Subject: Delivery robot for meals and parcels

We run a courier service in several towns and want our own outdoor sidewalk delivery robot, as riders are too dear for trips under two kilometres. We would take 300 a year.

It carries up to 100 kg in at least 60 litres. A 300 mm square pizza box must go in flat. The compartment should open by itself for the right customer, close again without trapping a child's fingers, and have a loading edge no higher than 750 mm, so that someone in a wheelchair can reach in.

It shares narrow pavements and must turn on the spot. Keep it within 850 mm long and 650 mm wide. Two people lift it into a van, so we ask for 65 kg empty. Drivers must be able to see some part of it at 1.3 m or higher.

We need 12 km/h on the flat. Fully loaded it must climb and hold on ramps of 1 in 10; empty, dry driveways of 12 degrees. It drops off 20 mm kerb edges with a full load, and rolls through puddles 70 mm deep. It works outdoors all year, to IP54.

A shift is eight hours at a mean of 120 W. Our chargers and spares are 48 V. It should charge unattended at a dock, which we will build to suit, and staff must be able to change the battery by hand. A wheel should come off without stripping the machine.

The cost to build should stay near 6,000 euros, with tooling spread over three years.

The maker has machining, sheet metal, welding and assembly in house. Its regular suppliers cast, forge, extrude, mould and form plastics and rubber, cut foam, grind, coat, and make circuit boards and cable sets.

**Design reasoning**

**What the pavement asks**

I reckon with 73 kg for the robot, my sum over its pieces, so 173 kg or 1.70 kN loaded. A ramp of 1 in 10 takes 1,700 x 0.0995 = 169 N, and rolling about 25 N more. On wheels of 127 mm radius, two driven wheels then need 194 x 0.127 / 2 = 12.3 N m each. At 12 km/h they turn at 250 rpm. Eight hours at 120 W are 960 Wh, which is 20 Ah at 48 V.

**Turning on the spot inside 650 mm**

Four fixed wheels would scrub. Steered wheels need extra drives, which the cost aim speaks against. Two driven wheels with castors are simple, but a castor with a 254 mm wheel and 50 mm trail sweeps a circle of 360 mm, and two side by side need 720 mm. A 125 mm castor would fit, but a slab edge 10 mm high asks it for a push of 0.65 times its load, against 0.42 for the big wheel.

So two hub motors drive in front, and two omni wheels of the same 254 mm follow. The front wheels run at different speeds and the tail swings on the rollers. The axles are 430 mm apart and the track is 476 mm.

Each motor gives 15 N m rated, 40 N m peak and 313 rpm, which is 15 km/h without a gearbox. Driving the front axle has a price: uphill, weight leaves it. Loaded on 1 in 10 I estimate that the tyres need a friction of 0.35; empty on 12 degrees, about 0.7, so dry paving only.

A spring-applied brake of 30 N m stands inboard of each motor. Two hold 60 / 0.127 = 472 N, well above the ramp's 169 N. A lever on each frees a dead robot for pushing, and its switch then keeps the drives off.

**A bin above the wheels**

A bin between the wheels would lower the loading edge. But the wheel wells leave 320 mm there, and the chassis with an arm on each side already takes 294. As the edge may lie at 750 mm, the bin stands on a deck above the wheels. It holds about 70 litres, its clear mouth is 359 x 346 mm, and the sill with its seal lies at 668 mm.

The bin is rotomoulded HDPE, which gives a closed tub with an inturned mouth from one tool. Below the deck, a welded box of 3 mm steel carries the wheels and takes the battery. A cast chassis would need patterns and machining; cut and folded sheet needs no patterns, and only its pivot tubes are reamed, so a casting doesn't pay at 300 a year. Deck and top ring are aluminium plates of 5 and 4 mm, joined by four turned uprights.

**Kerb edges**

Each wheel has a milled 6061 arm, 116 mm from pivot to axle, and a bought coil-over damper. The wheel drops 8.5 and rises 11.7 mm, which leaves 4.3 mm under its arch. For a loaded drop of 20 mm I estimate 1.05 kN at a rear wheel.

The pivot shaft leaves its tube 133 mm inboard of the tread's middle: at most 1,050 x 133 = 140 N m, or 91 MPa in 25 mm C45. The rear axle's critical section is the 21.4 mm groove for the pinch bolt. Even if the whole moment reached it, 1,050 x 111 / 962 mm³ gives 121 MPa. Normalised C45 yields at about 305 MPa; fatigue at the groove's sharp edges, and the front axle with its bore and keyway, are still to be worked out.

**Forty-eight rollers**

Twelve large and twelve small rollers close the ring of each omni wheel; the small ones dip into the hollow ends of the large ones. Here numbers change the process. There are 7,200 large and 7,200 small rollers a year, so moulds pay: glass-filled nylon cores with TPU moulded over them. The 7,200 forked brackets are slices of one aluminium extrusion, reamed for the pins.

**Covers at 300 a year**

An injection mould for a shell nearly 700 mm long would eat the tooling money. Body, service cover, front deck and lid skin are therefore formed from ABS sheet, and the lower shell from ASA. That asks for one even wall, draft, round edges and openings routed afterwards. Small pieces with bosses and ribs, such as the battery door, are moulded. Flat plastic walls and ribs are laser cut.

**A lid without an outside hinge**

A hinge at the roof's seam would sit in the rain. Instead two goosenecks turn with a shaft under the front deck, pass below the seam and come up inside the lid seal.

A self-locking 600 N actuator works a crank of 50 mm. Its lever is 45 mm with the lid shut and 25.5 mm with it open, so it always gives at least 15 N m. A lid of some 2 kg, centred 250 mm from the hinge, asks for 5 N m. Closing force is limited by current. Sensing edges on the sill, under the lid skin's front edge and on the liner stop the closing through a comparator, without the processor.

**Seeing and being seen**

The lidar's optical centre lies at 706 mm, 6 mm above its plinth. Ahead it sees its whole field, down to 7 degrees below level; to the sides the plinth and to the rear the lid cut it off at about 3. A mast would cure that. I keep the dome close to the deck and leave near ground to the cameras and ultrasonic sensors. Both ultrasonic sensors look ahead only, though, and the swinging tail could hit a child: sides and tail need their own, as low as the wheels allow, to stop it. Ultrasonic ones are blind close up, where a waiting child may stand, so these must see right up to the skin. A glass-fibre pole on a folding spring foot carries a pennant to about 1,545 mm.

**Current and cables**

The pack plugs into a socket with floating contacts as its drawer slides home. A 40 A fuse and a contactor feed the motor driver; a separately fused converter gives 24 V. The stop button cuts the drives and lets the brakes close.

Motor leads of 5.5 and 3.5 mm leave side by side through a 10 mm bore in the axle, and part at a plug over a cover in the belly. Fuse, driver and controller stand behind the front service cover, with a filter fan. Charging strips sit low on the front.

**Building it and getting back in**

The chassis is welded, its pivot tubes are reamed, and arms and dampers go on. The lower shell rises round it, then wheels, deck, electronics and bin follow. The body comes down from above, then hinge, sill, front deck and lid. The battery, the frame round its hatch and the flag come last.

A drive wheel comes out after four belly screws, two connectors and one pinch bolt, which lies behind a rubber plug in the floor. Arms and dampers are harder to reach: wheels, battery and lower shell must come off first.

**Check against the brief**

- Length and width: met, about 732 mm over the keys in the battery lock, and 560 mm over the flag's socket.
- Loading edge, volume and pizza box: met, at 668 mm, about 70 litres and a 359 x 346 mm mouth.
- Empty mass 65 kg: missed. I estimate 73 kg; wheels and frame are nearly 60% of it. With the bigger pack that the shift needs, they must lose 73 + 2.9 - 65 = 10.9 kg, about a quarter of their weight. Whether they can is still to be shown. Grips for the two lifters, fixed to the chassis, aren't drawn yet.
- Turning on the spot: met by the layout, but missed beside people until the added sensors are placed.
- Speed: met, 15 km/h.
- Loaded ramp of 1 in 10: torque and holding are met; grip is to be tested. Steeper than about 7 degrees, a full load needs more than rated torque.
- Empty driveway of 12 degrees: torque is met at 10 N m a wheel; grip is to be tested.
- 100 kg in the bin: not shown; the deck's bending has to be worked out.
- 20 mm drop with 100 kg: to be tested.
- Puddles of 70 mm: to be tested. The belly stays clear: its lowest screw heads stand at 86 mm, and at 74 with the wheels fully up. But the hub motors dip in by 32 mm and the brakes by 13. IP65 doesn't cover immersion, so the brakes are specified to IP67, which covers 1,000 mm for half an hour against these 13. The battery bay is drained, not sealed, so deeper water reaches the pack's case.
- IP54: to be tested.
- Summer heat: not shown; the sun's share must be added to the 11 K that the fan leaves.
- Eight hours at 120 W: missed in frost and once the pack wears, else to be tested. The pack holds just the 960 Wh, with no reserve, and the mean of 120 W needs the open brakes held at half voltage and the lamps off by day. Packs wear to 80%, and in frost I reckon with 85% of that, so it must hold 960 / (0.8 x 0.85) = 1,412 Wh, or 30 Ah, and weighs about 2.9 kg more.
- 48 V, battery by hand (5.8 kg, in a drawer), wheel removal: met.
- Dock charging: met above freezing, 20 Ah at 10 A in a little over two hours. Below 0 °C lithium-ion cells mustn't be charged, so the pack still needs a heater.
- Opening for the right customer: latch and actuator are drawn; how the customer is recognised isn't, and must be settled.
- Finger safety: provided for, to be tested, above all at the rear edge and along the rear half of the sides, where only the current limit guards.
- Visible at 1.3 m: met, about 1,545 mm.
- Cost: not costed. Formed covers, a folded chassis, passive rear wheels and moulds kept to small or numerous pieces serve it. It must be summed before release, with tooling over 900 robots.

**To do next**

The model below has the IP67 brakes, but none of the other changes yet. All four points, and all that is still open above, hold up its release.

1. Place the added sensors and try them on a child-sized dummy, also one that leans on the robot.
2. Find a maker for the IP67 brake and stand a wheel in water.
3. Lighten wheels and frame, and recheck their strength.
4. Find room for the bigger pack. Between chassis sides and pivot tubes it can only grow forward, so its socket and the motor plugs must move.

design.py (build123d, millimetres) builds the pieces and their assembly, and ends with product, the parts list, where each made piece names the folder of its shop programs. Its other words: bodies: what moves as one, the first standing still; joins: how the copies of a body hold; joints: a tree, each at 0 in the pose drawn; stops: copies that meet at the end of a range; loops: pins that close a linkage; rolls: how it runs on the floor; springs: their two ends; cables: drawn only; order: each copy with the way it comes from, and how far; show: about six seconds of the product at work; along: threaded on before the wire is fixed; carries: the load of its use; yearly: how many are made in a year; spec: the ratings, loads, sizes and flows of such a product; drives: what moves each axis; tools: tool points with their payload. Part 1 of 5:

FILE: design.py
import functools
import math

from build123d import *

# The robot drives toward -x. Covers, bin and most folded sheets are drawn in the robot's frame, all else about its own origin.

# ---- Skeleton
AXLE_X, WHEEL_Y, WHEEL_R = 215, 238, 127
FLOOR_Z, TONGUE_Z, SKIRT_Z, BAND_Z, SILL_Z, TOP_Z = 92, 106, 282, 617, 660, 696

# ---- Covers: every level is the one crowned plan, drawn in by an inset
BODY_X, BODY_A, BODY_B = -3, 347, 264
SIDE_R, END_R, CORNER_R = 6000, 2400, 88
WALL, WALL_OVER, EDGE_R, DRAFT = 3, 0.18, 6, 1.5  # the service cover is formed a little over its wall
BODY_ROWS = [(310, -0.2), (400, 2.7), (480, 6.5), (BAND_Z, 17)]  # (z, inset)
FLARE, TONGUE_R = 4, 7  # the rear steps out below a crease
SKIRT_ROWS = [(TONGUE_Z - 16, -4.8, FLARE), (SKIRT_Z + 4, -0.8, FLARE), BODY_ROWS[0]]  # the skirt keeps its draft and doesn't tuck in
FLANGE_INSET, BAND_INSET, BAND_LEAN, BAND_EDGE_R, STRIP_Z = 41, 19, 4, 4.5, 650
LAMP_LENS_D, LAMP_PITCH, LAMP_ROWS, LIGHT_STRIP = 3.5, 10, [(-35, -25), (-21, 21), (25, 35)], (8, 1.5)  # rows: first and last lamp, counted from the middle of a side
POST_SEAT_D, SHIM_T = 10, 0.5  # each post stands on a spot face, on shims of 0 to 1 that set the sill's height
CAMERA_X, CAMERA_Z, CAMERA_D, CAMERA_L = -20, 633, 16, 19
VISOR_END, VISOR_T, VISOR_GAP, VISOR_LEAN = [(222, BAND_Z), (222, 610), (195, 606, -60)], 2, 0.6, 4.6
VISOR_FOOT, VISOR_WAY = (100, 558, -60), (-58, 58, 564, 600, 8)
TONGUE_X, ARCH_R, TRIM, WELL_Y, WELL_R = 58, 126, 12, 160, 18
STAY_Y, STAY_Z, STAY_D, STAY_L = 232, 150, 10, 136
WALL_STAY_X, WALL_STAY_Z, WALL_STAY_L = 290, 239, 73.7
LOWER_TOP, LOWER_INSET, BILGE_R, WELL_EDGE_R = 296, 3.5, 24, 8
TOP_X, TOP_R, TOP_FOOT, TOP_INSET, TOP_LEAN, SHOULDER_R = -200, 6000, 640, 19, 8, 20
SEAM_X, SEAM_GAP, LID_GAP, GLUE_LINE = -165, 3, 2, 0.2
LIDAR_X, PLINTH_Z, PLINTH_L, PLINTH_W, PLINTH_R, DOME_R = -250, 700, 214, 80, 5, 22
TAIL_Z, TAIL_L, TAIL_H, LENS_L, LENS_H, TAIL_BACK = 533, 240, 16, 234, 10, 318
TAIL_BOARD, TAIL_SCREW_Y, TAIL_PLUG, TAIL_WALL = (262, 24), 125, (-108, -7), 2
TAIL_CORNER_R, TAIL_ROOT_R = 1.5, 0.4  # the rim's root is as round as the edge of the shell's slot lets it be
HATCH_Y, HATCH_TOP, HATCH_LIP, HATCH_FRAME, LOCK_Z, LOCK_X, LOCK_D = 84, 168, 6, 13.5, 135, 336, 16
LOCK_CAM_Z, LOCK_CAM_T, LOCK_CAM_L, LOCK_FLATS, DOOR_T = -20.2, 4, 42, 14, 4
DOOR_POST_Y, DOOR_POST_Z, DOOR_POST_D, DOOR_POST_CORE, DOOR_POST_GAP = 44, 160, 10, 5.6, 1.1  # the posts stand outside the cam's swing, and their gap takes up the scatter of tray and pack
DOOR_RIB_X, DOOR_RIB_AT, DOOR_RIB_T = 323, 16, 2.4  # the ribs end behind the cam, and leave room for a socket on the lock's nut
FINGER_WAY, HOOD_Y, HOOD_TOP, HOOD_WALL = (304, 334, -35, 35, 8), 40, 121, 2.6  # fingers reach behind the door from below
FLAG_X, FLAG_Y, FLAG_Z, SOCKET_R, SOCKET_RISE, FERRULE_D, FERRULE_L, POLE_D, POLE_L = 276, 264, 572, 28, 18, 16, 35, 8, 885
SOCKET_PAD, FLAG_SPRING_L, POLE_SEAT = 5.5, 39, 29
FLAG_LEAN, PENNANT = 0.6, [(0, 0, -2), (0, -122, -1), (58, -64, -200), (88, -4, -30), (88, 17, -2)]
PANEL_HOLE, BUTTONS, LAMP_Y, LAMP_Z, SPEAKER_Z, DOCK_Z = 22.3, [(-235, 560), (-235, 500)], 130, 440, 365, 205
GRILLE_D, GRILLE_R, MICROPHONE_AT, BRAKE_SOCKET_AT, BRAKE_SOCKET_D, BRAKE_LEAD_LIFT = 5, 11, (0, 34), (-270, 228), 12, 21
VENT_Y, VENT_Z, VENT_D, SONAR_Y = 105, 372, 60, 108
SERVICE_WAY, SERVICE_LAP, SERVICE_SCREW_OUT, SERVICE_PITCH, RIVET_NUT_D = (-160, 160, 330, 528, 15), 27, 16, 86, 6
SKIRT_SEAL = (0.5, 8, 12, 6)  # inset, width, height, leg
STRIP_W, STRIP_T, STRIP_SEAT, DRAINS, DRAIN_D = 8, 3, 2, [(0, -110), (0, 110)], 6  # foam strips are squeezed by a third

# ---- Frame
STEEL, CHASSIS_X, CHASSIS_Y, CHASSIS_LIP = 3, 305, 87, 115
CHASSIS_Z, DECK_Z, DECK_T, RING_T = FLOOR_Z + WALL, SKIRT_Z - TRIM + WALL, 5, 4
BAY_Z, DECK_TOP, RING_TOP = CHASSIS_Z + STEEL, DECK_Z + DECK_T, BAND_Z - WALL
RING_Z = RING_TOP - RING_T
SIDE_WAYS = [(-285, -150, 160, 215, 20), (-65, 65, 165, 240, 20), (150, 285, 160, 215, 20)]
UPRIGHT_D, UPRIGHT_L, UPRIGHT_TAP, SPACER_L, BUSHING_D = 16, RING_Z - DECK_TOP, 16, 40, 30
CLEAR = {3: 3.4, 4: 4.5, 5: 5.5, 6: 6.6, 8: 8.4, 10: 10.5}
PITCH = {3: 0.5, 4: 0.7, 5: 0.8, 6: 1, 8: 1.25, 10: 1.5, 12: 1.75, 16: 1, 22: 1.5}
CLINCH = {4: (5.4, 7.9), 5: (6.4, 8.7)}  # hole, body
SHELL_HOLE, SILL_HOLE, BIN_HOLE, WASHER_T = 7, 5.5, 8, 1.2  # room for plastic to grow on metal


def pairs(*spots):
    """Each spot on the left and on the right."""
    return [(x, side * y) for x, y in spots for side in (-1, 1)]


UPRIGHTS = pairs((-283, 198), (277, 198))
DECK_SCREWS = pairs((-290, 104), (-60, 104), (60, 104), (290, 104))
ROOF_SCREWS = pairs((-292, 192), (292, 192))
FLOOR_SCREWS = pairs((-280, 64), (-135, 64))
BIN_SCREWS = pairs((-80, 140), (210, 140))
DECK_WINDOWS = [(-140, 30, -55, 55, 25), (70, 240, -55, 55, 25)]
SILL_SCREWS = pairs((-315, 100), (-200, 227), (110, 229), (309, 100))
PANEL_SCREWS = pairs((-214, 150), (-214, 30))
DECK_WAYS, RING_WAYS = pairs((-270, 138)), pairs((-255, 150))
SADDLES = pairs((-120, 214), (120, 214))
BELLY_WAY, BELLY_COVER, BELLY_T, BELLY_GASKET_T = (-260, -155, -46, 46, 15), (-292, -123, -76, 76, 12), 2, 1.6
WALL_STAYS = [(end * WALL_STAY_X, WALL_STAY_Z) for end in (-1, 1)]

# ---- Bin and lid
BIN_X0, BIN_X1, BIN_Y, BIN_FRONT_R, BIN_REAR_R, BIN_TOP, BIN_WALL, BIN_EDGE = -190, 305, 228, 60, 125, 599, 4, 10
BIN_FLOOR = DECK_TOP + BIN_WALL
MOUTH_X0, MOUTH_X1, MOUTH_Y, MOUTH_R, MOUTH_RIM, MOUTH_EDGE, SILL_LAP = -135, 262, 192, 70, 18, 6, 12
FRAME_T, FRAME_EDGES, FRAME_SCREWS = 3, (10, -19), pairs((-138, 90), (-40, 195), (170, 195), (265, 90))  # edges: outside and inside, from the mouth
MOUTH_SEAL, MOUTH_SEAL_T, MOUTH_SEAL_SEAT = (-7.5, -17.5), 10, 7
FRAME_Z = SILL_Z - WALL - FRAME_T
MOUTH_Z = FRAME_Z - MOUTH_SEAL_SEAT
LINER_Z, LINER_X0, SEAL_X0, SEAL_X1, SEAL_Y, SEAL_R, SEAL_W, SEAL_T = 665.8, -158, -153, 303, 216, (12, 80), 6, 8
DECK_SEAL_W, GUTTER, SENSING_EDGE, EDGE_LEADS = 6, (10, 466, 5), (176, 6, 4), pairs((-150, 230))
ROOF_EDGE_R, LINER_EDGE = 45, (408, 4, 4)  # both swing 1.4 or more clear of the front deck
HINGE_X, HINGE_Z, HINGE_D, LID_OPEN = -203, 672, 16, 80
NECK_Y, NECK_T, NECK_R, NECK_W, NECK_START = 174, 5, 66, 14, -132
NECK_BACK, LID_LEAD, LID_LEAD_D, WIPER_L, WIPER_T = HINGE_X + NECK_R + NECK_W / 2, (HINGE_X + NECK_R - 0.5, NECK_Y - 1.2), 2, 26, 4
LEAF_X, LEAF_Y, LEAF_T, LEAF_SCREWS = (-145, -26), (152, 184), 4, (-95, -65, -35)
HUB_R, STOP_AT, STOP_HEAD, HINGE_BUSH_D, OVERRUN = 12, 38, 8.5, 18, 2.5
RIB_T, RIB_X0, RIB_X1, RIB_Y, INSERT_HOLE, BULKHEAD_T, BULKHEAD_X, BULKHEAD_Y = 10, -150, 245, 160, (5, 12), 5, -175, 236.2
CROSS_RIB_X, CROSS_RIB_Y = 255, 120
BLOCK_T, BLOCK_Y, BLOCK_FOOT, BLOCK_PITCH = 10, NECK_Y + NECK_T + 0.5, 6, 94
BULKHEAD_SCREW_Z = 679
BULKHEAD_SCREWS = [(side * 42, BULKHEAD_SCREW_Z) for side in (-1, 1)]
DECK_POST_X, DECK_POST_Y, DECK_POST_W, DECK_POST_HEAD, DECK_POST_TIP = -287, 165, 14, 45, 6
DECK_POSTS = pairs((DECK_POST_X, DECK_POST_Y))
CRANK_R, CRANK_ANGLE, ACTUATOR_Y, ACTUATOR_FOOT, CLEVIS_PIN, CLEVIS_W = 50, 162, 82, (-218, 450), 6, 20  # the lever is 45 with the lid shut and 26 with it open
PISTON, LUG_SCREWS = (126, 138), [(26, -12), (26, 12)]
LATCH_X, LATCH_Y, LATCH_Z, LATCH_THROW, STRIKER_T, STRIKER_SCREWS = 280, -42, 632, 8, 3, (14, 26)
LIDAR_POSTS, LIDAR_SCREWS = pairs((-272, 46), (-234, 46)), pairs((LIDAR_X - 18, 24), (LIDAR_X + 18, 24))
LIDAR_SHELF = RING_TOP + SPACER_L + STEEL  # the bracket passes under the hinge shaft
RISER_T, RISER_PIN_D, RISER_PIN_FIT, RISER_PIN_PLAY, RISER_PINS = 10, 4, 0.025, 0.3, pairs((LIDAR_X, 20))
LIDAR_Z, LIDAR_W, LIDAR_CORNER_R = LIDAR_SHELF + RISER_T, 65, 8
LIDAR_H, LIDAR_EYE = 27, 39  # above its foot: the housing's top, and the optical centre in the middle of the dome

# ---- Battery drawer and electronics
DRAWER_T, DRAWER_X0, DRAWER_X1, DRAWER_Y, DRAWER_H = 1.5, -28, 307, 83, 32
DRAWER_SCREWS, PACK, DRAWER_NOSE, DRAWER_NOTCH = [(-62, 119), (62, 119)], (328, 154, 66), 28, (15, 95, 4)
RAIL_T, RAIL = 5, [(0, 0), (25, 0), (45, 3), (215, 3), (215, 0), (225, 0), (300, 6), (300, 12), (0, 12)]
KEEPER, KEEPER_Z, KEEPER_SLOT, DRAW_IN = (280, 330), HATCH_TOP + 1, 34, 2
DRAWER_STOP, STOP_HOLE, BUFFER_L = (38, 34, 5), 12, 24  # stop: inner edge, height, thickness
PANEL_X, PANEL_Y, PANEL_LIP = -198, 170, 28
BOARD_T, BOARD_LIFT, CONTROLLER, CONTROLLER_AT = 1.6, 8, (140, 100), (-90, 483)
CONTROLLER_HOLES = pairs((-65, 45), (65, 45))
PLUGS = {"supply": (-48, -42), "stop": (-28, -42), "contactor": (-8, -42), "right brake": (12, -42), "left brake": (30, -42), "drive bus": (49, -42),
         "lid": (-46, 42), "tail": (-24, 42), "strip": (-6, 42), "right lamp": (12, 42), "left lamp": (30, 42), "latch": (48, 42), "computer bus": (60, -22),
         "left sonar": (63, 28), "dock": (63, 13), "right sonar": (-63, -8), "fan": (-63, -24), "right edge": (-20, 13), "left edge": (-6, 13), "lid edge": (8, 13), "hold": (-45, -3)}
EAR_T = 3.5
UNITS = {"Motor driver": (144, 97, 31), "Contactor": (40, 34, 46), "Fuse holder": (40, 22, 24), "Battery socket": (44, 20, 62), "Computer": (126, 110, 50),
         "Converter": (110, 74, 32), "Router": (66, 84, 25), "Aerial": (40, 40, 14), "Latch": (36, 18, 28), "Latch release": (30, 16, 20)}  # cases, with an ear at each end
DEPTH_CAMERA, DEPTH_AT, DEPTH_TILT, DEPTH_SCREWS, BRACKET_SCREWS = (90, 25), (-312, 587), 30, [(-6, 0), (6, 0)], pairs((-286, 28))
MOTOR_PLUG_AT, MOTOR_PLUG_D, MOTOR_PLUG_L = (-145, 36, BAY_Z + 20), 18, 32  # a plug passes through the chassis bushing and the arm's bore

# ---- Suspension
ARM_L, ARM_SLOPE, ARM_R, ARM_T, ARM_Y, ARM_RANGE = 116, 30, 20, 40, 127, (-5, 6.5)  # the wheel drops 8.5 and rises 11.7, to 4.3 under its arch
PIVOT_X, PIVOT_Z = AXLE_X - ARM_L * math.cos(math.radians(ARM_SLOPE)), WHEEL_R + ARM_L * math.sin(math.radians(ARM_SLOPE))
PIVOT_TUBE, PIVOT_D, BUSH_D, BUSH_L, BUSH_FLANGE, PIVOT_TAP = 30, 25, 28, 16.5, 1.5, 20
PIVOT_END = ARM_Y + ARM_T / 2 + BUSH_FLANGE + 0.2
PIVOT_PLAY, PIVOT_WAIST = 0.07, (24.5, 60)  # the chrome takes 0.04 of the play; waist: size, half length
EYE_AT, EYE_D, EYE_W, EYE_POCKET = (82, 8), 12, 14, (28, 14.6, 4.5, -4)  # pocket: length, width, corner, floor
JAW_L, JAW_T, SLIT, PINCH_AT, PINCH_HEAD, PINCH_GROOVE = 27, 12, 2, 16, 16, (21.4, 8)  # the pinch bolt passes through a groove of the axle
WRENCH_HOLE, WRENCH_HOLES = 40, pairs(*[(end * (AXLE_X + PINCH_AT), ARM_Y) for end in (-1, 1)])
SPLASH_W, SPLASH_T, SPLASH_BED, SEAL_PLATE_D, SEAL_PLATE_SEAT = 10, 12, 1, 108, 30
DAMPER_L, DAMPER_LEAN, DAMPER_BAR = 100, 20, 20
SPRING_D, SPRING_SEAT, SPRING_RING, SPRING_FREE = 32, 15, 2, 71.5
HELPER_COIL, MAIN_COIL = (3, 3, 10), (5.5, 6, 50)  # wire, turns, fitted length; the empty robot's weight all but closes the helper
SPRING_L = HELPER_COIL[2] + SPRING_RING + MAIN_COIL[2]
SEAT_D, AXLE_KEY, STATOR_KEY, AXLE_SLOT_W = 25, (8, 7, 4, 56, -94), (6, 6, 3.5, 28, -12), 40  # keys to DIN 6885: width, height, depth in the shaft, length, middle

# ---- Wheels: z runs outward from the middle of the tread
ARM_OUT = ARM_Y + ARM_T / 2 - WHEEL_Y
ARM_IN = ARM_OUT - ARM_T
TYRE_W, TYRE_SEAT_D, TYRE_HOLES, TYRE_ROWS = 62, 168, 36, [(96, 7), (106.5, 8.5)]
RIM_D, RIM_HALF, RIM_LIP, RIM_FACE, MAGNET_D, GAP_D, STATOR_BORE, STACK = 178, 24, 3, 19, 150, 134, 92, (-21, 4)
COVER_D, COVER_T, COVER_SCREWS, OUTER_PCD, INNER_PCD, CAP_PCD, CAP_Z, CAP_T = 131, 3.5, 6, 120, 159, 49, 26, 4
OUTER_TAP, OUTER_DRILL = 5.6, 6.7  # blind, so that no water passes the O-ring
SPIGOT_D, SPIGOT_PLAY, CORD, CORD_SEAT = 108, 0.12, 1, 1.3  # an O-ring lies in the chamfer under each cover
BRAKE_D, BRAKE_Z, BRAKE_PCD, BRAKE_HUB, BRAKE_FLATS, BRAKE_FLANGE_T = 140, (-64, -36), 118, 55, 49, 5
BRAKE_HOLDING, BRAKE_STOPPING = 30, 24  # N m
BRAKE_DISC, BRAKE_SEAL, LEVER_Z, LEVER_L, LEVER_SWING = (124, -47, -41), (63, -40.6), (-59, -56), 69, 15
LEVER_W, LEVER_NOTCH, BRAKE_SWITCH = 12, (4, 5), (56, 76, -18, -6.05, -63, -53)
INNER_BEARING_Z, OUTER_BEARING_Z, SEAL_Z, LEAD_BORE, LEAD_SLOT = -43, 6, -52, 10, (-28, -10)
PHASE_LEAD, SENSOR_LEAD, POTTING_L = (5.5, 1.8), (3.5, -2.9), 25  # size and place in the axle's bore
CARRIER_Z, CARRIER_WEB_Z, CARRIER_HUB = (-30.8, 3), -8, 32
CARRIER_HOLES, HUB_HOLES = (3, 60, 18), (6, 82, 20)  # count, circle, size
HALL_R, HALL_SPAN, HALL_Z, HALL_AT, HALL_ANGLES = (40, 67.5), 90, -26, 66, (-40, 0, 40)  # three slots apart, 240 degrees of the field
CODE_RING, CODE_HEAD, HEAD_SCREWS, CODE_PLUG = (54, 78, 2), (-8, 8, 26, 39), [(-4.5, 33), (4.5, 33)], -24
ROLLERS, PIN_D, LARGE_R, LARGE_L, LARGE_HUB, SMALL_R, SMALL_L, SMALL_HUB, TREAD_T, GROOVE = 12, 5, 28, 30, 11.4, 18, 25, 24.2, 2.5, (1.4, 1.2)
CORE_RIM, CORE_WEB, CORE_HUB_R, ROLLER_BUSH, LARGE_PIN_L, ROLLER_PIN_FIT, ROLLER_PIN_PLAY = 3.4, 4.4, 6.8, (7, 10, 6), 24, 0.025, 0.02  # bush: size, flange, length
LARGE_RIM, LARGE_WEB, LARGE_ROOT_R, CORE_RIBS, CORE_RIB = 4, 3.2, 2.5, 10, (2.4, 2)  # rib: thickness, half height at the rim
BRACKET_W, FOOT_R, FOOT_PCD, CLAMP_D, HUB_NOSE_D, HUB_BEARINGS = 29, 57, 125, 139, 56, (-22, 4)
HUB_WASHER_T = 5
BRACKET_HALF = [(FOOT_R, 6), (FOOT_R + 1, 7), (66, 7), (71, 2.8), (73, 2.8), (83.5, 5.6), (84.8, 7), (83.5, 14), (84.2, 15.3), (101.7, 20), (112.4, 20), (113.1, 19.3), (114.4, 14.1), (113.7, 13.4), (91, 13.4), (90, 12.4)]
BRACKET = BRACKET_HALF + [(u, -v) for u, v in reversed(BRACKET_HALF)]
OMNI_CAP_R, OMNI_CAP_Z, OMNI_CAP_RISE, OMNI_CAP_WALL, OMNI_CAP_LOOPS = 71, 23, 12, 2, 5
FINGERS, FINGER_W, FINGER_Z, FINGER_BARB, FINGER_SLIT, FINGER_ROOT_R = 3, 8.5, (12.5, 21.3), 0.4, 1.2, 0.6  # widths at the root
PRY_NOTCH, SHUT_OFF = (10, 2), 5  # the edges of fingers, slits and notch lean, since the mould's halves shut on each other there

SEAT_6004, SEAT_6203, JOURNAL_6004, JOURNAL_6203, PIN_FIT, STATOR_FIT = 41.97, 39.97, 20.01, 17.01, 0.04, 0.08  # journals k6; housings P7, which grip in aluminium up to 80 C

# Turned pieces: (diameter, z, chamfer) along the outside, then along the bore; a negative chamfer is a radius.
GROOVE_Z = [ARM_Y - WHEEL_Y + side * PINCH_GROOVE[1] / 2 for side in (-1, 1)]
AXLE_TAIL = [(SEAT_D - 0.03, ARM_IN, 1), (SEAT_D - 0.03, GROOVE_Z[0]), *[(PINCH_GROOVE[0], z) for z in GROOVE_Z], (SEAT_D - 0.03, GROOVE_Z[1])]


def axle_nose(z, washer=2.5):
    return [(9.4, z), (9.4, z + 2.8), (12, z + 2.8), (12, z + washer + 7.5, 1)]


def both_ends(half):
    return [(d, -z, *edge) for d, z, *edge in reversed(half)] + half


TURNED = {
    "motor axle": ([*AXLE_TAIL, (SEAT_D - 0.03, BRAKE_Z[0]), (30, BRAKE_Z[0], 0.3), (30, -44.5, 0.8), (26, -44.5), (26, INNER_BEARING_Z - 0.3), (JOURNAL_6004, INNER_BEARING_Z - 0.3),
                    (JOURNAL_6004, CARRIER_Z[1], 0.4), (JOURNAL_6203, CARRIER_Z[1]), (JOURNAL_6203, 17.5, 0.5), *axle_nose(17.5)], []),
    "stub axle": ([*AXLE_TAIL, (SEAT_D - 0.03, ARM_OUT), (SEAL_PLATE_SEAT, ARM_OUT, 0.3), (SEAL_PLATE_SEAT, BRAKE_Z[0]), (32, BRAKE_Z[0]), (32, -30),
                   (26, -24), (26, HUB_BEARINGS[0]), (JOURNAL_6004, HUB_BEARINGS[0]), (JOURNAL_6004, 15.5, 0.5), *axle_nose(15.5, HUB_WASHER_T)], []),
    "rim": ([(RIM_D, -RIM_HALF, -1.5), (RIM_D, RIM_LIP - RIM_HALF), (TYRE_SEAT_D, RIM_LIP - RIM_HALF), (TYRE_SEAT_D, RIM_HALF - RIM_LIP), (RIM_D, RIM_HALF - RIM_LIP), (RIM_D, RIM_HALF, -2.5)],
            [(MAGNET_D, -RIM_HALF, CORD_SEAT), (MAGNET_D, STACK[1]), (143, STACK[1]), (143, 10.4), (SPIGOT_D, 10.4, 0.5), (SPIGOT_D, RIM_FACE, CORD_SEAT), (142, RIM_FACE, -10), (164, RIM_HALF, -6)]),
    "outer cover": ([(52, 4.5, 0.5), (52, 16), (SPIGOT_D - SPIGOT_PLAY, 16, 0.5), (SPIGOT_D - SPIGOT_PLAY, RIM_FACE), (COVER_D, RIM_FACE, 0.3), (COVER_D, RIM_FACE + COVER_T, -1), (106, RIM_FACE + COVER_T, -2), (96, 32, -5)],
                    [(35, 4.5), (35, OUTER_BEARING_Z), (SEAT_6203, OUTER_BEARING_Z), (SEAT_6203, CAP_Z, CORD_SEAT), (60, CAP_Z), (64, 32, -1)]),
    "inner cover": ([(BRAKE_HUB, SEAL_Z, 0.8), (BRAKE_HUB, -35), (142, -35, -2), (148, -RIM_HALF - COVER_T), (170, -RIM_HALF - COVER_T, 0.5), (170, -RIM_HALF, 0.3), (MAGNET_D - SPIGOT_PLAY, -RIM_HALF), (MAGNET_D - SPIGOT_PLAY, -21.3, 0.3)],
                    [(40, SEAL_Z, 0.6), (40, -45), (36, -45), (36, INNER_BEARING_Z), (SEAT_6004, INNER_BEARING_Z), (SEAT_6004, -31, 0.5), (CODE_RING[1] + 0.1, -31), (CODE_RING[1] + 0.1, -30), (138, -30), (140, -21.3)]),
    "centre cap": ([(39.9, 18.1, 0.5), (39.9, CAP_Z), (58, CAP_Z, 0.3), (58, CAP_Z + CAP_T, -1)], [(34, 18.1), (34, 28.3), (0, 28.3)]),
    "stator carrier": ([(CARRIER_HUB, CARRIER_Z[0], 3), (CARRIER_HUB, CARRIER_WEB_Z, -1), (STATOR_BORE + STATOR_FIT, CARRIER_WEB_Z, 0.8), (STATOR_BORE + STATOR_FIT, STACK[1]), (96, STACK[1]), (96, 7, 0.5)],
                       [(JOURNAL_6004 - 0.02, CARRIER_Z[0], 0.5), (JOURNAL_6004 - 0.02, CARRIER_Z[1], 0.4), (82, CARRIER_Z[1]), (82, 7, 0.5)]),
    "brake flange": ([(36, ARM_OUT, 0.5), (36, BRAKE_Z[0] - BRAKE_FLANGE_T, -2), (BRAKE_PCD + 16, BRAKE_Z[0] - BRAKE_FLANGE_T, 0.5), (BRAKE_PCD + 16, BRAKE_Z[0], 0.5)], [(SEAT_D, ARM_OUT, 0.5), (SEAT_D, BRAKE_Z[0], 0.5)]),
    "omni hub": ([(CLAMP_D, -23, 0.5), (CLAMP_D, -BRACKET_W / 2, 0.3), (2 * FOOT_R - 0.06, -BRACKET_W / 2), (2 * FOOT_R - 0.06, 14.2, 1), (HUB_NOSE_D, 14.2), (HUB_NOSE_D, 25, 1)],
                 [(SEAT_6004, -23, 0.5), (SEAT_6004, HUB_BEARINGS[0] + 12), (37, HUB_BEARINGS[0] + 12), (37, HUB_BEARINGS[1] - 0.1), (SEAT_6004, HUB_BEARINGS[1] - 0.1), (SEAT_6004, 25, 0.5)]),
    "bearing spacer": ([(26, HUB_BEARINGS[0] + 12, 0.3), (26, HUB_BEARINGS[1], 0.3)], [(20.2, HUB_BEARINGS[0] + 12, 0.3), (20.2, HUB_BEARINGS[1], 0.3)]),
    "hub washer": ([(26, 0, 0.3), (26, HUB_WASHER_T, 0.3)], [(13, 0, 0.3), (13, HUB_WASHER_T, 0.3)]),
    "pivot shaft": (both_ends([PIVOT_WAIST, (PIVOT_D - PIVOT_PLAY, PIVOT_WAIST[1] + 2), (PIVOT_D - PIVOT_PLAY, PIVOT_END, 1)]), []),
    "damper shaft": (both_ends([(DAMPER_BAR, ARM_Y - 7.2, 0.5), (EYE_D - 0.05, ARM_Y - 7.2), (EYE_D - 0.05, ARM_Y + 7.2), (6.2, ARM_Y + 7.2), (6.2, ARM_Y + 9.2), (8, ARM_Y + 9.2), (8, ARM_Y + 20, 0.8)]), []),
    "flag ferrule": ([(8, -10, 0.8), (8, -2), (6.2, -2), (6.2, 0), (FERRULE_D, 0, 0.3), (FERRULE_D, FERRULE_L - 12), (13, FERRULE_L, -1)], []),
    "upright": ([(UPRIGHT_D, 0, 0.5), (UPRIGHT_D, UPRIGHT_L, 0.5)], []),
    "well stay": (both_ends([(STAY_D, STAY_L / 2, 0.5)]), []),
    "wall stay": (both_ends([(STAY_D, WALL_STAY_L / 2, 0.5)]), []),
}
BEARINGS = {"6004": (20, 27, 42, 12), "6203": (17, 24.4, 40, 12)}
BUTTON_HEADS = {3: (5.7, 1.65, 2), 4: (7.6, 2.2, 2.5), 5: (9.5, 2.75, 3), 6: (10.5, 3.3, 4), 10: (17.5, 5.5, 6)}
UP, DOWN = (Align.CENTER, Align.CENTER, Align.MIN), (Align.CENTER, Align.CENTER, Align.MAX)


# ======== Features that many pieces share

def polar(radius, degrees):
    return radius * math.cos(math.radians(degrees)), radius * math.sin(math.radians(degrees))


def circle_of(count, diameter, start=0):
    return [polar(diameter / 2, start + 360 * k / count) for k in range(count)]


def block(x0, x1, y0, y1, z0, z1, mode=Mode.ADD):
    with Locations(((x0 + x1) / 2, (y0 + y1) / 2, (z0 + z1) / 2)):
        Box(abs(x1 - x0), abs(y1 - y0), abs(z1 - z0), mode=mode)


def rod(d, z0, z1, spots=((0, 0),), plane=Plane.XY, mode=Mode.ADD):
    with Locations(*[plane.location * Pos(x, y, (z0 + z1) / 2) for x, y in spots]):
        Cylinder(d / 2, abs(z1 - z0), mode=mode)


def bore(d, z0, z1, spots=((0, 0),), plane=Plane.XY):
    rod(d, z0, z1, spots, plane, Mode.SUBTRACT)


def blind_thread(d, depth, plane):
    """A tapped hole that runs down from the plane, with its deeper core hole."""
    bore(d, -depth, 0, plane=plane)
    bore(round(d - PITCH[d], 1), -depth - 4, 0, plane=plane)


def outline(corners):
    """A polygon of (x, y) or (x, y, edge): a positive edge is a chamfer, a negative one a radius."""
    with BuildSketch(mode=Mode.PRIVATE) as shape:
        with BuildLine():
            Polyline([c[:2] for c in corners], close=True)
        make_face()
        for x, y, edge in (c for c in corners if len(c) > 2):
            corner = shape.vertices().sort_by_distance((x, y, 0))[0]
            chamfer(corner, edge) if edge > 0 else fillet(corner, -edge)
    face = shape.sketch.face()
    return face if face.normal_at().Z > 0 else -face


def half_section(name):
    outside, inside = TURNED[name]
    if not inside:
        inside = [(0, outside[0][1])]
    if inside[-1][0] == 0:
        inside = [*inside, (0, outside[-1][1])]
    return outline([(d / 2, *rest) for d, *rest in outside + inside[::-1]])


def turn(name):
    revolve(Plane.XZ * half_section(name), Axis.Z)


def folded(path, t):
    """The section of a sheet that lies left of a path of square corners, bent at an inner radius of one thickness."""
    points = [Vector(p) for p in path]
    lefts = [Vector(0, 0, 1).cross(b - a).normalized() * t for a, b in zip(points, points[1:])]
    near, far = [path[0]], [tuple(points[0] + lefts[0])[:2]]
    for p, a, b in zip(points[1:], lefts, lefts[1:]):
        outer = a.cross(b).Z > 0
        near.append((p.X, p.Y, -2 * t if outer else -t))
        far.append((*tuple(p + a + b)[:2], -t if outer else -2 * t))
    return outline([*near, path[-1], tuple(points[-1] + lefts[-1])[:2], *far[::-1]])


def keyway(key, d, z0, z1):
    width, height, depth = key[:3]
    block(0, d / 2 + height - depth + 0.3, -width / 2, width / 2, z0, z1, Mode.SUBTRACT)


# ======== The skin

@functools.cache
def plan(inset, flare=0):
    a, b, side, end, corner = (size - inset for size in (BODY_A + flare / 2, BODY_B, SIDE_R, END_R, CORNER_R))
    x, y, middle = a, b, BODY_X + flare / 2
    for _ in range(8):
        x = a - end + math.sqrt(end ** 2 - y ** 2)
        y = b - side + math.sqrt(side ** 2 - x ** 2)
    with BuildSketch(mode=Mode.PRIVATE) as shape:
        with BuildLine():
            for s in (1, -1):
                ThreePointArc((middle + s * x, -s * y), (middle + s * a, 0), (middle + s * x, s * y))
                ThreePointArc((middle + s * x, s * y), (middle, s * b), (middle - s * x, s * y))
        make_face()
        fillet(shape.vertices(), corner)
    return shape.sketch.face()


def level(z, inset, flare=0):
    return Pos(0, 0, z) * plan(inset, flare)


def lean(height, degrees):
    return height * math.tan(math.radians(degrees))


def seal_corners(grow):
    x0, x1, y, (front, rear) = SEAL_X0 - grow, SEAL_X1 + grow, SEAL_Y + grow, (-r - grow for r in SEAL_R)
    return [(x0, -y, front), (x1, -y, rear), (x1, y, rear), (x0, y, front)]


def mouth(grow):
    return around((MOUTH_X0, MOUTH_X1, -MOUTH_Y, MOUTH_Y, MOUTH_R), grow, grow)


def arch(end, shrink):
    """A wheel arch seen from the side, open toward its end of the robot."""
    x, top = TONGUE_X + shrink, SKIRT_Z - shrink
    return outline([(end * (x - lean(TONGUE_Z, DRAFT)), 0), (end * 400, 0), (end * 400, top), (end * (x + lean(top - TONGUE_Z, DRAFT)), top, shrink - ARCH_R)])


def skirt_cut(end, shrink):
    """The arch in the body, which rounds off into the foot of the tongue."""
    x, foot, top = TONGUE_X + shrink, TONGUE_Z - shrink, SKIRT_Z - shrink
    return outline([(end * 40, 0), (end * 400, 0), (end * 400, top), (end * (x + lean(top - TONGUE_Z, DRAFT)), top, shrink - ARCH_R),
                    (end * (x - lean(shrink, DRAFT)), foot, -TONGUE_R - shrink), (end * 40, foot)])


@functools.cache
def body_form(wall):
    with BuildPart() as form:
        loft([level(z, inset + wall) for z, inset in BODY_ROWS])
        if wall:
            split(bisect_by=Plane.XY.offset(BAND_Z - wall), keep=Keep.BOTTOM)
        fillet(form.faces().sort_by(Axis.Z)[-1].edges(), EDGE_R - wall)
        loft([level(z, inset + wall, *flare) for z, inset, *flare in SKIRT_ROWS], ruled=True)
    return form.part


@functools.cache
def visor_form(wall):
    with BuildPart() as form:
        loft([level(z, BODY_ROWS[-1][1] - VISOR_GAP - VISOR_T + wall + lean(z - BAND_Z, VISOR_LEAN)) for z in (BAND_Z - 100, BAND_Z + 40)], ruled=True)
    return form.part


@functools.cache
def lower_hull(wall):
    with BuildPart() as form:
        loft([level(z, LOWER_INSET + wall + lean(LOWER_TOP - z, DRAFT)) for z in (FLOOR_Z + wall, LOWER_TOP + 16)], ruled=True)
        fillet(form.faces().sort_by(Axis.Z)[0].edges(), BILGE_R - wall)
    return form.part


def well_wall(side, wall=0):
    return Plane((0, side * (WELL_Y - wall), FLOOR_Z), x_dir=(1, 0, 0), z_dir=(0, side, -lean(1, DRAFT)))


def on_well_wall(side, x, z):
    return well_wall(side).shift_origin((x, side * (WELL_Y + lean(z - FLOOR_Z, DRAFT)), z))


def wheel_well(end, side, wall):
    with BuildPart() as well:
        extrude(Plane.XZ * arch(end, TRIM - wall), 300, dir=(0, side, 0))
        split(bisect_by=well_wall(side, wall), keep=Keep.TOP)
        fillet(well.faces().sort_by(Axis((0, 0, 0), (0, side, 0)))[0].edges(), WELL_R + wall)
    return well.part


@functools.cache
def lower_form(wall):
    hull, wells = lower_hull(wall), [wheel_well(end, side, wall) for end in (-1, 1) for side in (-1, 1)]
    with BuildPart() as form:
        add(hull)
        add(wells, mode=Mode.SUBTRACT)
        skin, hollows = hull.shell(), [well.shell() for well in wells]
        fillet([e for e in form.edges() if skin.distance_to(e @ 0.5) < 0.01 and any(h.distance_to(e @ 0.5) < 0.01 for h in hollows)], WELL_EDGE_R - wall)
    return form.part


@functools.cache
def band_form(wall):
    with BuildPart() as form:
        loft([level(z, BAND_INSET + wall + lean(z - BAND_Z, BAND_LEAN)) for z in (BAND_Z - 16, SILL_Z - wall)], ruled=True)
        fillet(form.faces().sort_by(Axis.Z)[-1].edges(), BAND_EDGE_R - wall)
    return form.part


@functools.cache
def top_form(wall):
    with BuildPart() as form:
        extrude(level(TOP_FOOT, TOP_INSET + wall), 70, dir=(0, 0, 1), taper=TOP_LEAN)
        with Locations((TOP_X, 0, TOP_Z - TOP_R)):
            Sphere(TOP_R - wall, rotation=(90, 0, 0), mode=Mode.INTERSECT)
        fillet(form.faces().sort_by(Axis.Z)[-1].edges(), SHOULDER_R - wall)
    return form.part


@functools.cache
def deck_form(wall):
    top, spread = top_form(wall), 2 * (lean(16 + wall, 30) - wall / math.cos(math.radians(30)))
    with BuildPart() as form:
        with BuildSketch(Plane.XY.offset(PLINTH_Z - wall - 16)):
            with Locations((LIDAR_X, 0)):
                SlotOverall(PLINTH_L + spread, PLINTH_W + spread, rotation=90)
        extrude(amount=16, taper=30)
        fillet(form.faces().sort_by(Axis.Z)[-1].edges(), PLINTH_R - wall)
        add(top)
        fillet(form.faces().filter_by(GeomType.SPHERE).sort_by(SortBy.AREA)[-1].inner_wires()[0].edges(), EDGE_R / 2 + wall)
    return form.part


def ceiling(x, y):
    """Height of what is bonded under lid and front deck."""
    return TOP_Z - TOP_R + math.sqrt((TOP_R - WALL - GLUE_LINE) ** 2 - (x - TOP_X) ** 2 - y ** 2)


def on_skin(form, inside, way):
    """Where a ray from within leaves a cover: z points out of it, x lies level."""
    point, normal = max(form.find_intersection_points(Axis(inside, way)), key=lambda hit: hit[0].dot(Vector(way)))
    return Plane(point, x_dir=Vector(0, 0, 1).cross(normal), z_dir=normal)


STOP_SEAT, POWER_SEAT = (on_skin(body_form(0), (x, 0, z), (0, 1, 0)) for x, z in BUTTONS)
SERVICE_FACE = body_form(-STRIP_SEAT - WALL)
SERVICE_ROWS = [((k - 1.5) * SERVICE_PITCH, z) for z in (SERVICE_WAY[2] - SERVICE_SCREW_OUT, SERVICE_WAY[3] + SERVICE_SCREW_OUT) for k in range(4)]
SERVICE_SIDES = [(y, sum(SERVICE_WAY[2:4]) / 2 + (k - 0.5) * SERVICE_PITCH) for y in (SERVICE_WAY[0] - SERVICE_SCREW_OUT, SERVICE_WAY[1] + SERVICE_SCREW_OUT) for k in range(2)]
SERVICE_SEATS = [on_skin(body_form(0), (0, y, z), (-1, 0, 0)) for y, z in SERVICE_ROWS + SERVICE_SIDES]
LAMP_SEATS = [on_skin(SERVICE_FACE, (0, side * LAMP_Y, LAMP_Z), (-1, 0, 0)) for side in (-1, 1)]
SPEAKER_SEAT = on_skin(SERVICE_FACE, (0, 0, SPEAKER_Z), (-1, 0, 0))
VENT_SEATS = [on_skin(SERVICE_FACE, (0, side * VENT_Y, VENT_Z), (-1, 0, 0)) for side in (-1, 1)]
CAMERA_SEATS = [on_skin(band_form(0), (CAMERA_X, 0, CAMERA_Z), way) for way in ((-1, 0, 0), (0, -1, 0), (0, 1, 0), (1, 0, 0))]
SONAR_SEATS = [on_skin(lower_hull(0), (0, side * SONAR_Y, DOCK_Z), (-1, 0, 0)) for side in (-1, 1)]
STAYS = [(side * STAY_Y, STAY_Z) for side in (-1, 1)]
FLAG_SEAT, FLAG_SCREWS = on_skin(body_form(0), (FLAG_X - 6, 0, FLAG_Z - 2), (0, 1, 0)), circle_of(3, 22, 30)
DOCK_SEAT = on_skin(lower_hull(0), (0, 0, DOCK_Z), (-1, 0, 0))
BRAKE_SOCKET_SEATS = [on_well_wall(side, *BRAKE_SOCKET_AT) for side in (-1, 1)]
WALL_STAY_SEATS = [on_well_wall(side, *spot) for side in (-1, 1) for spot in WALL_STAYS]
GRILLE = [(0, 0), *circle_of(6, 2 * GRILLE_R), MICROPHONE_AT]


def on_arm(along, above=0, lift=0):
    """(x, z) of a point of a rear swing arm that is lifted by an angle."""
    (a, b), (c, d) = polar(along, lift - ARM_SLOPE), polar(above, lift - ARM_SLOPE + 90)
    return PIVOT_X + a + c, PIVOT_Z + b + d


DAMPER_TOP = tuple(a + b for a, b in zip(on_arm(*EYE_AT), polar(DAMPER_L, 90 - DAMPER_LEAN)))
LEAD_WAY = on_arm(ARM_L, 0, sum(ARM_RANGE) / 2)
DAMPER_RANGE = [DAMPER_L - math.dist(DAMPER_TOP, on_arm(*EYE_AT, lift)) for lift in ARM_RANGE]


def crank_pin(opened=0):
    x, z = polar(CRANK_R, CRANK_ANGLE + opened)
    return HINGE_X + x, HINGE_Z + z


ACTUATOR_L = math.dist(ACTUATOR_FOOT, crank_pin())
ACTUATOR_STROKE = ACTUATOR_L - math.dist(ACTUATOR_FOOT, crank_pin(LID_OPEN))


def axle_slot(end, grow=0):
    (x0, z0), (x1, z1) = (on_arm(ARM_L, 0, lift) for lift in ARM_RANGE)
    with BuildSketch(mode=Mode.PRIVATE) as shape:
        SlotCenterPoint((end * (x0 + x1) / 2, (z0 + z1) / 2), (end * x1, z1), AXLE_SLOT_W + 2 * grow)
    return shape.sketch.face()


def lamp_seats():
    """A row along each side of the band, square to the robot, and a short one round each corner."""
    rim, seats = level(STRIP_Z, BAND_INSET + lean(STRIP_Z - BAND_Z, BAND_LEAN)).outer_wire(), []
    for side in (-1, 1):
        middle = rim.param_at_point(rim.closest_points(Vertex(BODY_X, side * BODY_B, STRIP_Z))[0])
        for share in ((middle + k * LAMP_PITCH / rim.length) % 1 for first, final in LAMP_ROWS for k in range(first, final + 1)):
            point, normal = rim @ share, (rim % share).cross(Vector(0, 0, 1))
            axis = Vector(0, side, 0) if abs(normal.X) < 0.05 else normal * math.copysign(1, normal.dot(point))
            seats.append(Plane(point, x_dir=Vector(0, 0, 1).cross(axis), z_dir=axis))
    return seats


def window(u0, u1, v0, v1, r):
    return outline([(u0, v0, -r), (u1, v0, -r), (u1, v1, -r), (u0, v1, -r)])


def around(way, grow_u, grow_v):
    u0, u1, v0, v1, r = way
    return window(u0 - grow_u, u1 + grow_u, v0 - grow_v, v1 + grow_v, r + min(grow_u, grow_v))


def strip_around(way):
    return around(way, 2 + STRIP_W, 2 + STRIP_W) - around(way, 2, 2)


def tail_slot(grow=0):
    return window(-TAIL_L / 2 - grow, TAIL_L / 2 + grow, TAIL_Z - TAIL_H / 2 - grow, TAIL_Z + TAIL_H / 2 + grow, 2.5 + grow)

def hatch_opening():
    return window(-HATCH_Y - 2.5, HATCH_Y + 2.5, BAY_Z - 1.5, HATCH_TOP + HATCH_LIP, 5.5)


def visor_outline():
    half = [*VISOR_END, VISOR_FOOT]
    return outline(half + [(-y, *rest) for y, *rest in reversed(half)])


def sill_openings():
    """The bin's mouth with the goosenecks' ways and the striker's slot, all inside the lid seal, and the hinge bay, inside the deck seal."""
    with BuildSketch(mode=Mode.PRIVATE) as way:
        add(mouth(-SILL_LAP))
        for side in (-1, 1):
            add(window(LEAF_X[0] - 2, LEAF_X[1] + 2, side * (LEAF_Y[0] - 1), side * (LEAF_Y[1] + 1), 4.5))
    bay = outline([(-296, -209, -30), (BULKHEAD_X + 0.5, -209, -5), (BULKHEAD_X + 0.5, 209, -5), (-296, 209, -30)])
    return [way.sketch.face(), bay, window(LATCH_X - 13, LATCH_X + 15.5, LATCH_Y - 5, LATCH_Y + 8, 4.5)]


# ======== Covers

def make_body_shell():
    with BuildPart() as shell:
        add(body_form(0))
        add(body_form(WALL), mode=Mode.SUBTRACT)
        split(bisect_by=Plane.XY.offset(TONGUE_Z))
        extrude(level(BAND_Z, FLANGE_INSET), 5, both=True, mode=Mode.SUBTRACT)
        for end in (-1, 1):
            extrude(Plane.XZ * skirt_cut(end, 0), 300, both=True, mode=Mode.SUBTRACT)
        extrude(Plane.YZ * tail_slot(), 400, mode=Mode.SUBTRACT)
        bore(SILL_HOLE, RING_Z, BAND_Z, SILL_SCREWS)
        bore(POST_SEAT_D, BAND_Z - SHIM_T, BAND_Z, SILL_SCREWS)
        for seat in (STOP_SEAT, POWER_SEAT):
            bore(PANEL_HOLE, -6, 2, plane=seat)
        bore(CLEAR[4], -6, 2, FLAG_SCREWS, FLAG_SEAT)
        for way in (SERVICE_WAY, VISOR_WAY):
            extrude(Plane.YZ * window(*way), -400, mode=Mode.SUBTRACT)
        for seat in SERVICE_SEATS:
            bore(RIVET_NUT_D, -6, 2, plane=seat)
    return shell.part


def make_visor():
    """The band's dip at the front, bonded and sealed over the depth camera's window."""
    outer, inner = visor_form(0), visor_form(VISOR_T)
    with BuildPart() as visor:
        extrude(Plane.YZ * visor_outline(), -400)
        add(outer, mode=Mode.INTERSECT)
        add(inner, mode=Mode.SUBTRACT)
    return visor.part


def make_service_cover():
    """Twelve screws press it on its gasket all round, and open the way to fuse, latch release, lid actuator and all the electronics, without power"""
    inner = body_form(-STRIP_SEAT)
    with BuildPart() as cover:
        extrude(Plane.YZ * around(SERVICE_WAY, SERVICE_LAP, SERVICE_LAP), -400)
        add(SERVICE_FACE, mode=Mode.INTERSECT)
        add(inner, mode=Mode.SUBTRACT)
        for seat in LAMP_SEATS:
            bore(PANEL_HOLE, -6, 2, plane=seat)
        bore(GRILLE_D, -6, 2, GRILLE, SPEAKER_SEAT)
        bore(VENT_D + 1, -400, 0, [(side * VENT_Y, VENT_Z) for side in (-1, 1)], Plane.YZ)
        for seat in SERVICE_SEATS:
            bore(SILL_HOLE, 0, 8, plane=seat)
    return cover.part


def make_lower_shell():
    """With wheels and battery out it unscrews from below, and lays arms, pivots and dampers open."""
    outer, inner = lower_form(0), lower_form(WALL)
    with BuildPart() as shell:
        add(outer)
        add(inner, mode=Mode.SUBTRACT)
        split(bisect_by=Plane.XY.offset(LOWER_TOP), keep=Keep.BOTTOM)
        for end in (-1, 1):
            extrude(Plane.XZ * axle_slot(end), WELL_Y + 10, both=True, mode=Mode.SUBTRACT)
        extrude(Plane.YZ * hatch_opening(), 400, mode=Mode.SUBTRACT)
        bore(SHELL_HOLE, FLOOR_Z - 1, CHASSIS_Z + 1, FLOOR_SCREWS)
        bore(SHELL_HOLE, DECK_Z - WALL - 1, DECK_Z + 1, ROOF_SCREWS)
        bore(DRAIN_D, FLOOR_Z - 1, CHASSIS_Z + 1, DRAINS)
        bore(WRENCH_HOLE, FLOOR_Z - 1, CHASSIS_Z + 1, WRENCH_HOLES)
        for way in (FINGER_WAY, BELLY_WAY):
            extrude(Pos(0, 0, FLOOR_Z - 1) * window(*way), 9, mode=Mode.SUBTRACT)
        bore(CLEAR[4], -STAY_L, STAY_L, STAYS, Plane.YZ)
        for seat in (DOCK_SEAT, *SONAR_SEATS):
            bore(PANEL_HOLE, -6, 2, plane=seat)
        for seat in BRAKE_SOCKET_SEATS:
            bore(BRAKE_SOCKET_D + 0.5, -6, 2, plane=seat)
        for seat in WALL_STAY_SEATS:
            bore(SILL_HOLE, -6, 2, plane=seat)
    return shell.part


def make_belly_cover():
    """Four screws open the way to the motor plugs, so that a drive wheel comes out by itself"""
    with BuildPart() as cover:
        extrude(window(*BELLY_COVER), BELLY_T)
        bore(CLEAR[5], 0, BELLY_T, FLOOR_SCREWS)
    return cover.part


def stay(profile, length):
    with BuildPart() as bar:
        turn(profile)
        for end in (-1, 1):
            blind_thread(4, 10, Plane((0, 0, end * length / 2), z_dir=(0, 0, end)))
    return bar.part


def make_well_stay():
    """Braces the front and rear wheel arches against each other."""
    return stay("well stay", STAY_L)


def make_wall_stay():
    """Holds a wheel well's inner wall at its distance from the chassis."""
    return stay("wall stay", WALL_STAY_L)


def make_window_band():
    outer, inner = band_form(0), band_form(WALL)
    with BuildPart() as band:
        add(outer)
        add(inner, mode=Mode.SUBTRACT)
        split(bisect_by=Plane.XY.offset(BAND_Z + STRIP_SEAT))
        for opening in sill_openings():
            extrude(Pos(0, 0, SILL_Z) * opening, 5, both=True, mode=Mode.SUBTRACT)
        bore(SILL_HOLE, SILL_Z - 4, SILL_Z, SILL_SCREWS + FRAME_SCREWS)
        bore(3, SILL_Z - 4, SILL_Z, EDGE_LEADS)
        for seat in CAMERA_SEATS:
            bore(CAMERA_D + 0.5, -6, 2, plane=seat)
        with Locations(*lamp_seats()):
            Cylinder(LAMP_LENS_D / 2, 3 * WALL, mode=Mode.SUBTRACT)
    return band.part


def make_lid_skin():
    outer, inner = top_form(0), top_form(WALL)
    with BuildPart() as lid:
        add(outer)
        add(inner, mode=Mode.SUBTRACT)
        block(SEAM_X + SEAM_GAP / 2, 400, -300, 300, SILL_Z + LID_GAP, 750, Mode.INTERSECT)
    return lid.part


def make_front_deck():
    outer, inner = deck_form(0), deck_form(WALL)
    with BuildPart() as deck:
        add(outer)
        add(inner, mode=Mode.SUBTRACT)
        block(-400, SEAM_X - SEAM_GAP / 2, -300, 300, SILL_Z + STRIP_SEAT, 750, Mode.INTERSECT)
        bore(2 * DOME_R + 1, PLINTH_Z - 5, PLINTH_Z + 1, [(LIDAR_X, 0)])
    return deck.part


def bonded_web(x, half, foot, shoulder=0, rise=0):
    """An upright web across the robot, cut to the roof that it is bonded under; its x is the robot's y."""
    top = half - lean(ceiling(x, half) - foot, TOP_LEAN)
    edge = ceiling(x + BULKHEAD_T, top) + rise
    with BuildSketch(mode=Mode.PRIVATE) as shape:
        with BuildLine():
            Polyline((-top, edge), (-half, foot), (half, foot), (top, edge))
            ThreePointArc((top, edge), (0, ceiling(x + BULKHEAD_T, 0) - GLUE_LINE + 2 * rise), (-top, edge))
        make_face()
        if shoulder:
            fillet(shape.vertices().group_by(Axis.Y)[-1], shoulder)
    extrude(shape.sketch, BULKHEAD_T, dir=(0, 0, 1))


def make_bulkhead():
    """Closes the front deck toward the lid from wall to wall, and stands on the deck seal"""
    with BuildPart() as wall:
        bonded_web(BULKHEAD_X, BULKHEAD_Y, SILL_Z + STRIP_SEAT, SHOULDER_R - WALL, GLUE_LINE / 2)
        bore(CLEAR[4] + 0.5, 0, BULKHEAD_T, BULKHEAD_SCREWS)
    return wall.part


def make_front_deck_post():
    """Bonded under the front deck and screwed to the top ring from below, it draws the deck's front down on its seal"""
    front = DECK_POST_X - DECK_POST_W / 2
    back, tip = front + DECK_POST_W, front + DECK_POST_HEAD
    front_top, tip_top = (ceiling(x, DECK_POST_Y) for x in (front, tip))
    with BuildPart() as post:
        extrude(outline([(front, RING_TOP), (back, RING_TOP), (back, SILL_Z, -RIB_T), (tip, tip_top - DECK_POST_TIP), (tip, tip_top), (front, front_top)]), RIB_T)
        bore(INSERT_HOLE[0], RING_TOP, RING_TOP + INSERT_HOLE[1], [(RIB_T / 2, DECK_POST_X)], Plane.ZX)
    return post.part


def make_lid_cross_rib():
    """Makes a beam of skin and liner beside the striker"""
    with BuildPart() as rib:
        bonded_web(CROSS_RIB_X, CROSS_RIB_Y, LINER_Z + WALL)
    return rib.part


def make_lid_rib():
    foot, middle = LINER_Z + WALL, (RIB_X0 + RIB_X1) / 2
    front, top, rear = ((x, ceiling(x, RIB_Y + RIB_T / 2) - GLUE_LINE * (x == middle)) for x in (RIB_X0, middle, RIB_X1))
    with BuildPart() as rib:
        with BuildSketch():
            with BuildLine():
                Polyline(front, (RIB_X0, foot), (RIB_X1, foot), rear)
                ThreePointArc(rear, top, front)
            make_face()
        extrude(amount=RIB_T)
        bore(INSERT_HOLE[0], foot, foot + INSERT_HOLE[1], [(RIB_T / 2, x) for x in LEAF_SCREWS], Plane.ZX)
    return rib.part


def make_lid_liner():
    with BuildPart() as liner:
        extrude(outline([(x if x > 0 else LINER_X0, y, r) for x, y, r in seal_corners(1.5)]), WALL)
        bore(LID_LEAD_D + 1, 0, WALL, [LID_LEAD])
        bore(CLEAR[4], 0, WALL, pairs(*[(x, RIB_Y) for x in LEAF_SCREWS]))
        bore(CLEAR[3], 0, WALL, [(LATCH_X, LATCH_Y + y) for y in STRIKER_SCREWS])
    return liner.part


def make_lid_seal():
    """Soft, half-closed EPDM foam of 3 kPa, squeezed by 28%: it takes 7.7 of the 11 N m that drive and weight close the lid with."""
    with BuildPart() as seal:
        extrude(outline(seal_corners(0)), SEAL_T)
        extrude(outline(seal_corners(-SEAL_W)), SEAL_T, mode=Mode.SUBTRACT)
    return seal.part


def make_mouth_frame():
    """Drawn up under the sill on a bed of non-setting sealant, it bridges the leaves' windows and gives the mouth seal an unbroken seat.
    Its inner edge drips into the bin"""
    (outside, inside), wing = FRAME_EDGES, (LEAF_Y[0] - 8, LEAF_Y[1] + 8)
    with BuildPart() as frame:
        extrude(mouth(outside), FRAME_T)
        for side in (-1, 1):
            extrude(window(SEAL_X0, MOUTH_X0 + MOUTH_R, side * wing[0], side * wing[1], 4), FRAME_T)
            block(SEAL_X0, NECK_BACK + 0.5, side * (NECK_Y - LID_LEAD_D - 1), side * (NECK_Y + NECK_T + 1), 0, FRAME_T, Mode.SUBTRACT)
            block(SEAL_X0, HINGE_X + BLOCK_PITCH / 2 + 7.5, side * NECK_Y, side * wing[1], 0, FRAME_T, Mode.SUBTRACT)  # the hinge block's foot goes down past it
        extrude(mouth(inside), FRAME_T, mode=Mode.SUBTRACT)
        extrude(sill_openings()[2], FRAME_T, mode=Mode.SUBTRACT)
        bore(CLINCH[4][0], 0, FRAME_T, FRAME_SCREWS)
    return frame.part


def make_mouth_seal():
    """The lid seal's soft foam, under the mouth frame. The bin's rim squeezes it by 30%, with 40 N; it follows the bin as that grows in the warmth"""
    with BuildPart() as seal:
        extrude(mouth(MOUTH_SEAL[0]), MOUTH_SEAL_T)
        extrude(mouth(MOUTH_SEAL[1]), MOUTH_SEAL_T, mode=Mode.SUBTRACT)
    return seal.part


def lead_notch(height):
    """Lets the lead of the lid's sensing edges pass beside a gooseneck."""
    block(LID_LEAD[0] - 2.5, LID_LEAD[0] + 2, NECK_Y - LID_LEAD_D - 0.5, NECK_Y, 0, height, Mode.SUBTRACT)


def make_gooseneck_wiper():
    """A foam collar that stands above the sill and keeps what runs over it out of the gooseneck's slot"""
    front = SEAL_X0 + SEAL_W
    with BuildPart() as wiper:
        extrude(window(front, front + WIPER_L, LEAF_Y[0] - 1, LEAF_Y[1] + 1, 4.5), WIPER_T)
        block(front, NECK_BACK - 1, NECK_Y, NECK_Y + NECK_T, 0, WIPER_T, Mode.SUBTRACT)
        lead_notch(WIPER_T)
    return wiper.part


@functools.cache
def bin_form(wall):
    def section(z):
        inset = wall + lean(z - DECK_TOP, 1)
        x0, x1, y, front, rear = BIN_X0 + inset, BIN_X1 - inset, BIN_Y - inset, inset - BIN_FRONT_R, inset - BIN_REAR_R
        return Pos(0, 0, z) * outline([(x0, -y, front), (x1, -y, rear), (x1, y, rear), (x0, y, front)])

    with BuildPart() as form:
        extrude(section(DECK_TOP + wall), BIN_TOP - DECK_TOP - 2 * wall, taper=1)
        fillet(form.edges().group_by(Axis.Z)[0] + form.edges().group_by(Axis.Z)[-1], BIN_EDGE - wall)
        extrude(Pos(0, 0, BIN_TOP - wall) * mouth(-wall), MOUTH_Z - BIN_TOP, taper=1)
        fillet(form.edges().group_by(Axis.Z)[-1], MOUTH_EDGE - wall)
        fillet(form.faces().filter_by(Plane.XY).sort_by(Axis.Z)[1].inner_wires()[0].edges(), BIN_EDGE - BIN_WALL + wall)
    return form.part


def make_cargo_bin():
    outer, inner = bin_form(0), bin_form(BIN_WALL)
    with BuildPart() as tub:
        add(outer)
        add(inner, mode=Mode.SUBTRACT)
        extrude(Pos(0, 0, MOUTH_Z) * mouth(-MOUTH_RIM), BIN_WALL + 1, both=True, mode=Mode.SUBTRACT)
        bore(BIN_HOLE, DECK_TOP, BIN_FLOOR, BIN_SCREWS)
    return tub.part


def rearward(face, x0, x1, draft=1, mode=Mode.ADD):
    """A face of the rear view, drawn from x0 to x1 and narrowing by the draft."""
    extrude(Plane.YZ.offset(x0) * (face if x1 > x0 else -face), abs(x1 - x0), taper=draft, mode=mode)


def discs(d, spots):
    with BuildSketch(mode=Mode.PRIVATE) as shape, Locations(*spots):
        Circle(d / 2)
    return shape.faces()


def tail_window(length, height, r):
    return window(-length / 2, length / 2, TAIL_Z - height / 2, TAIL_Z + height / 2, r)
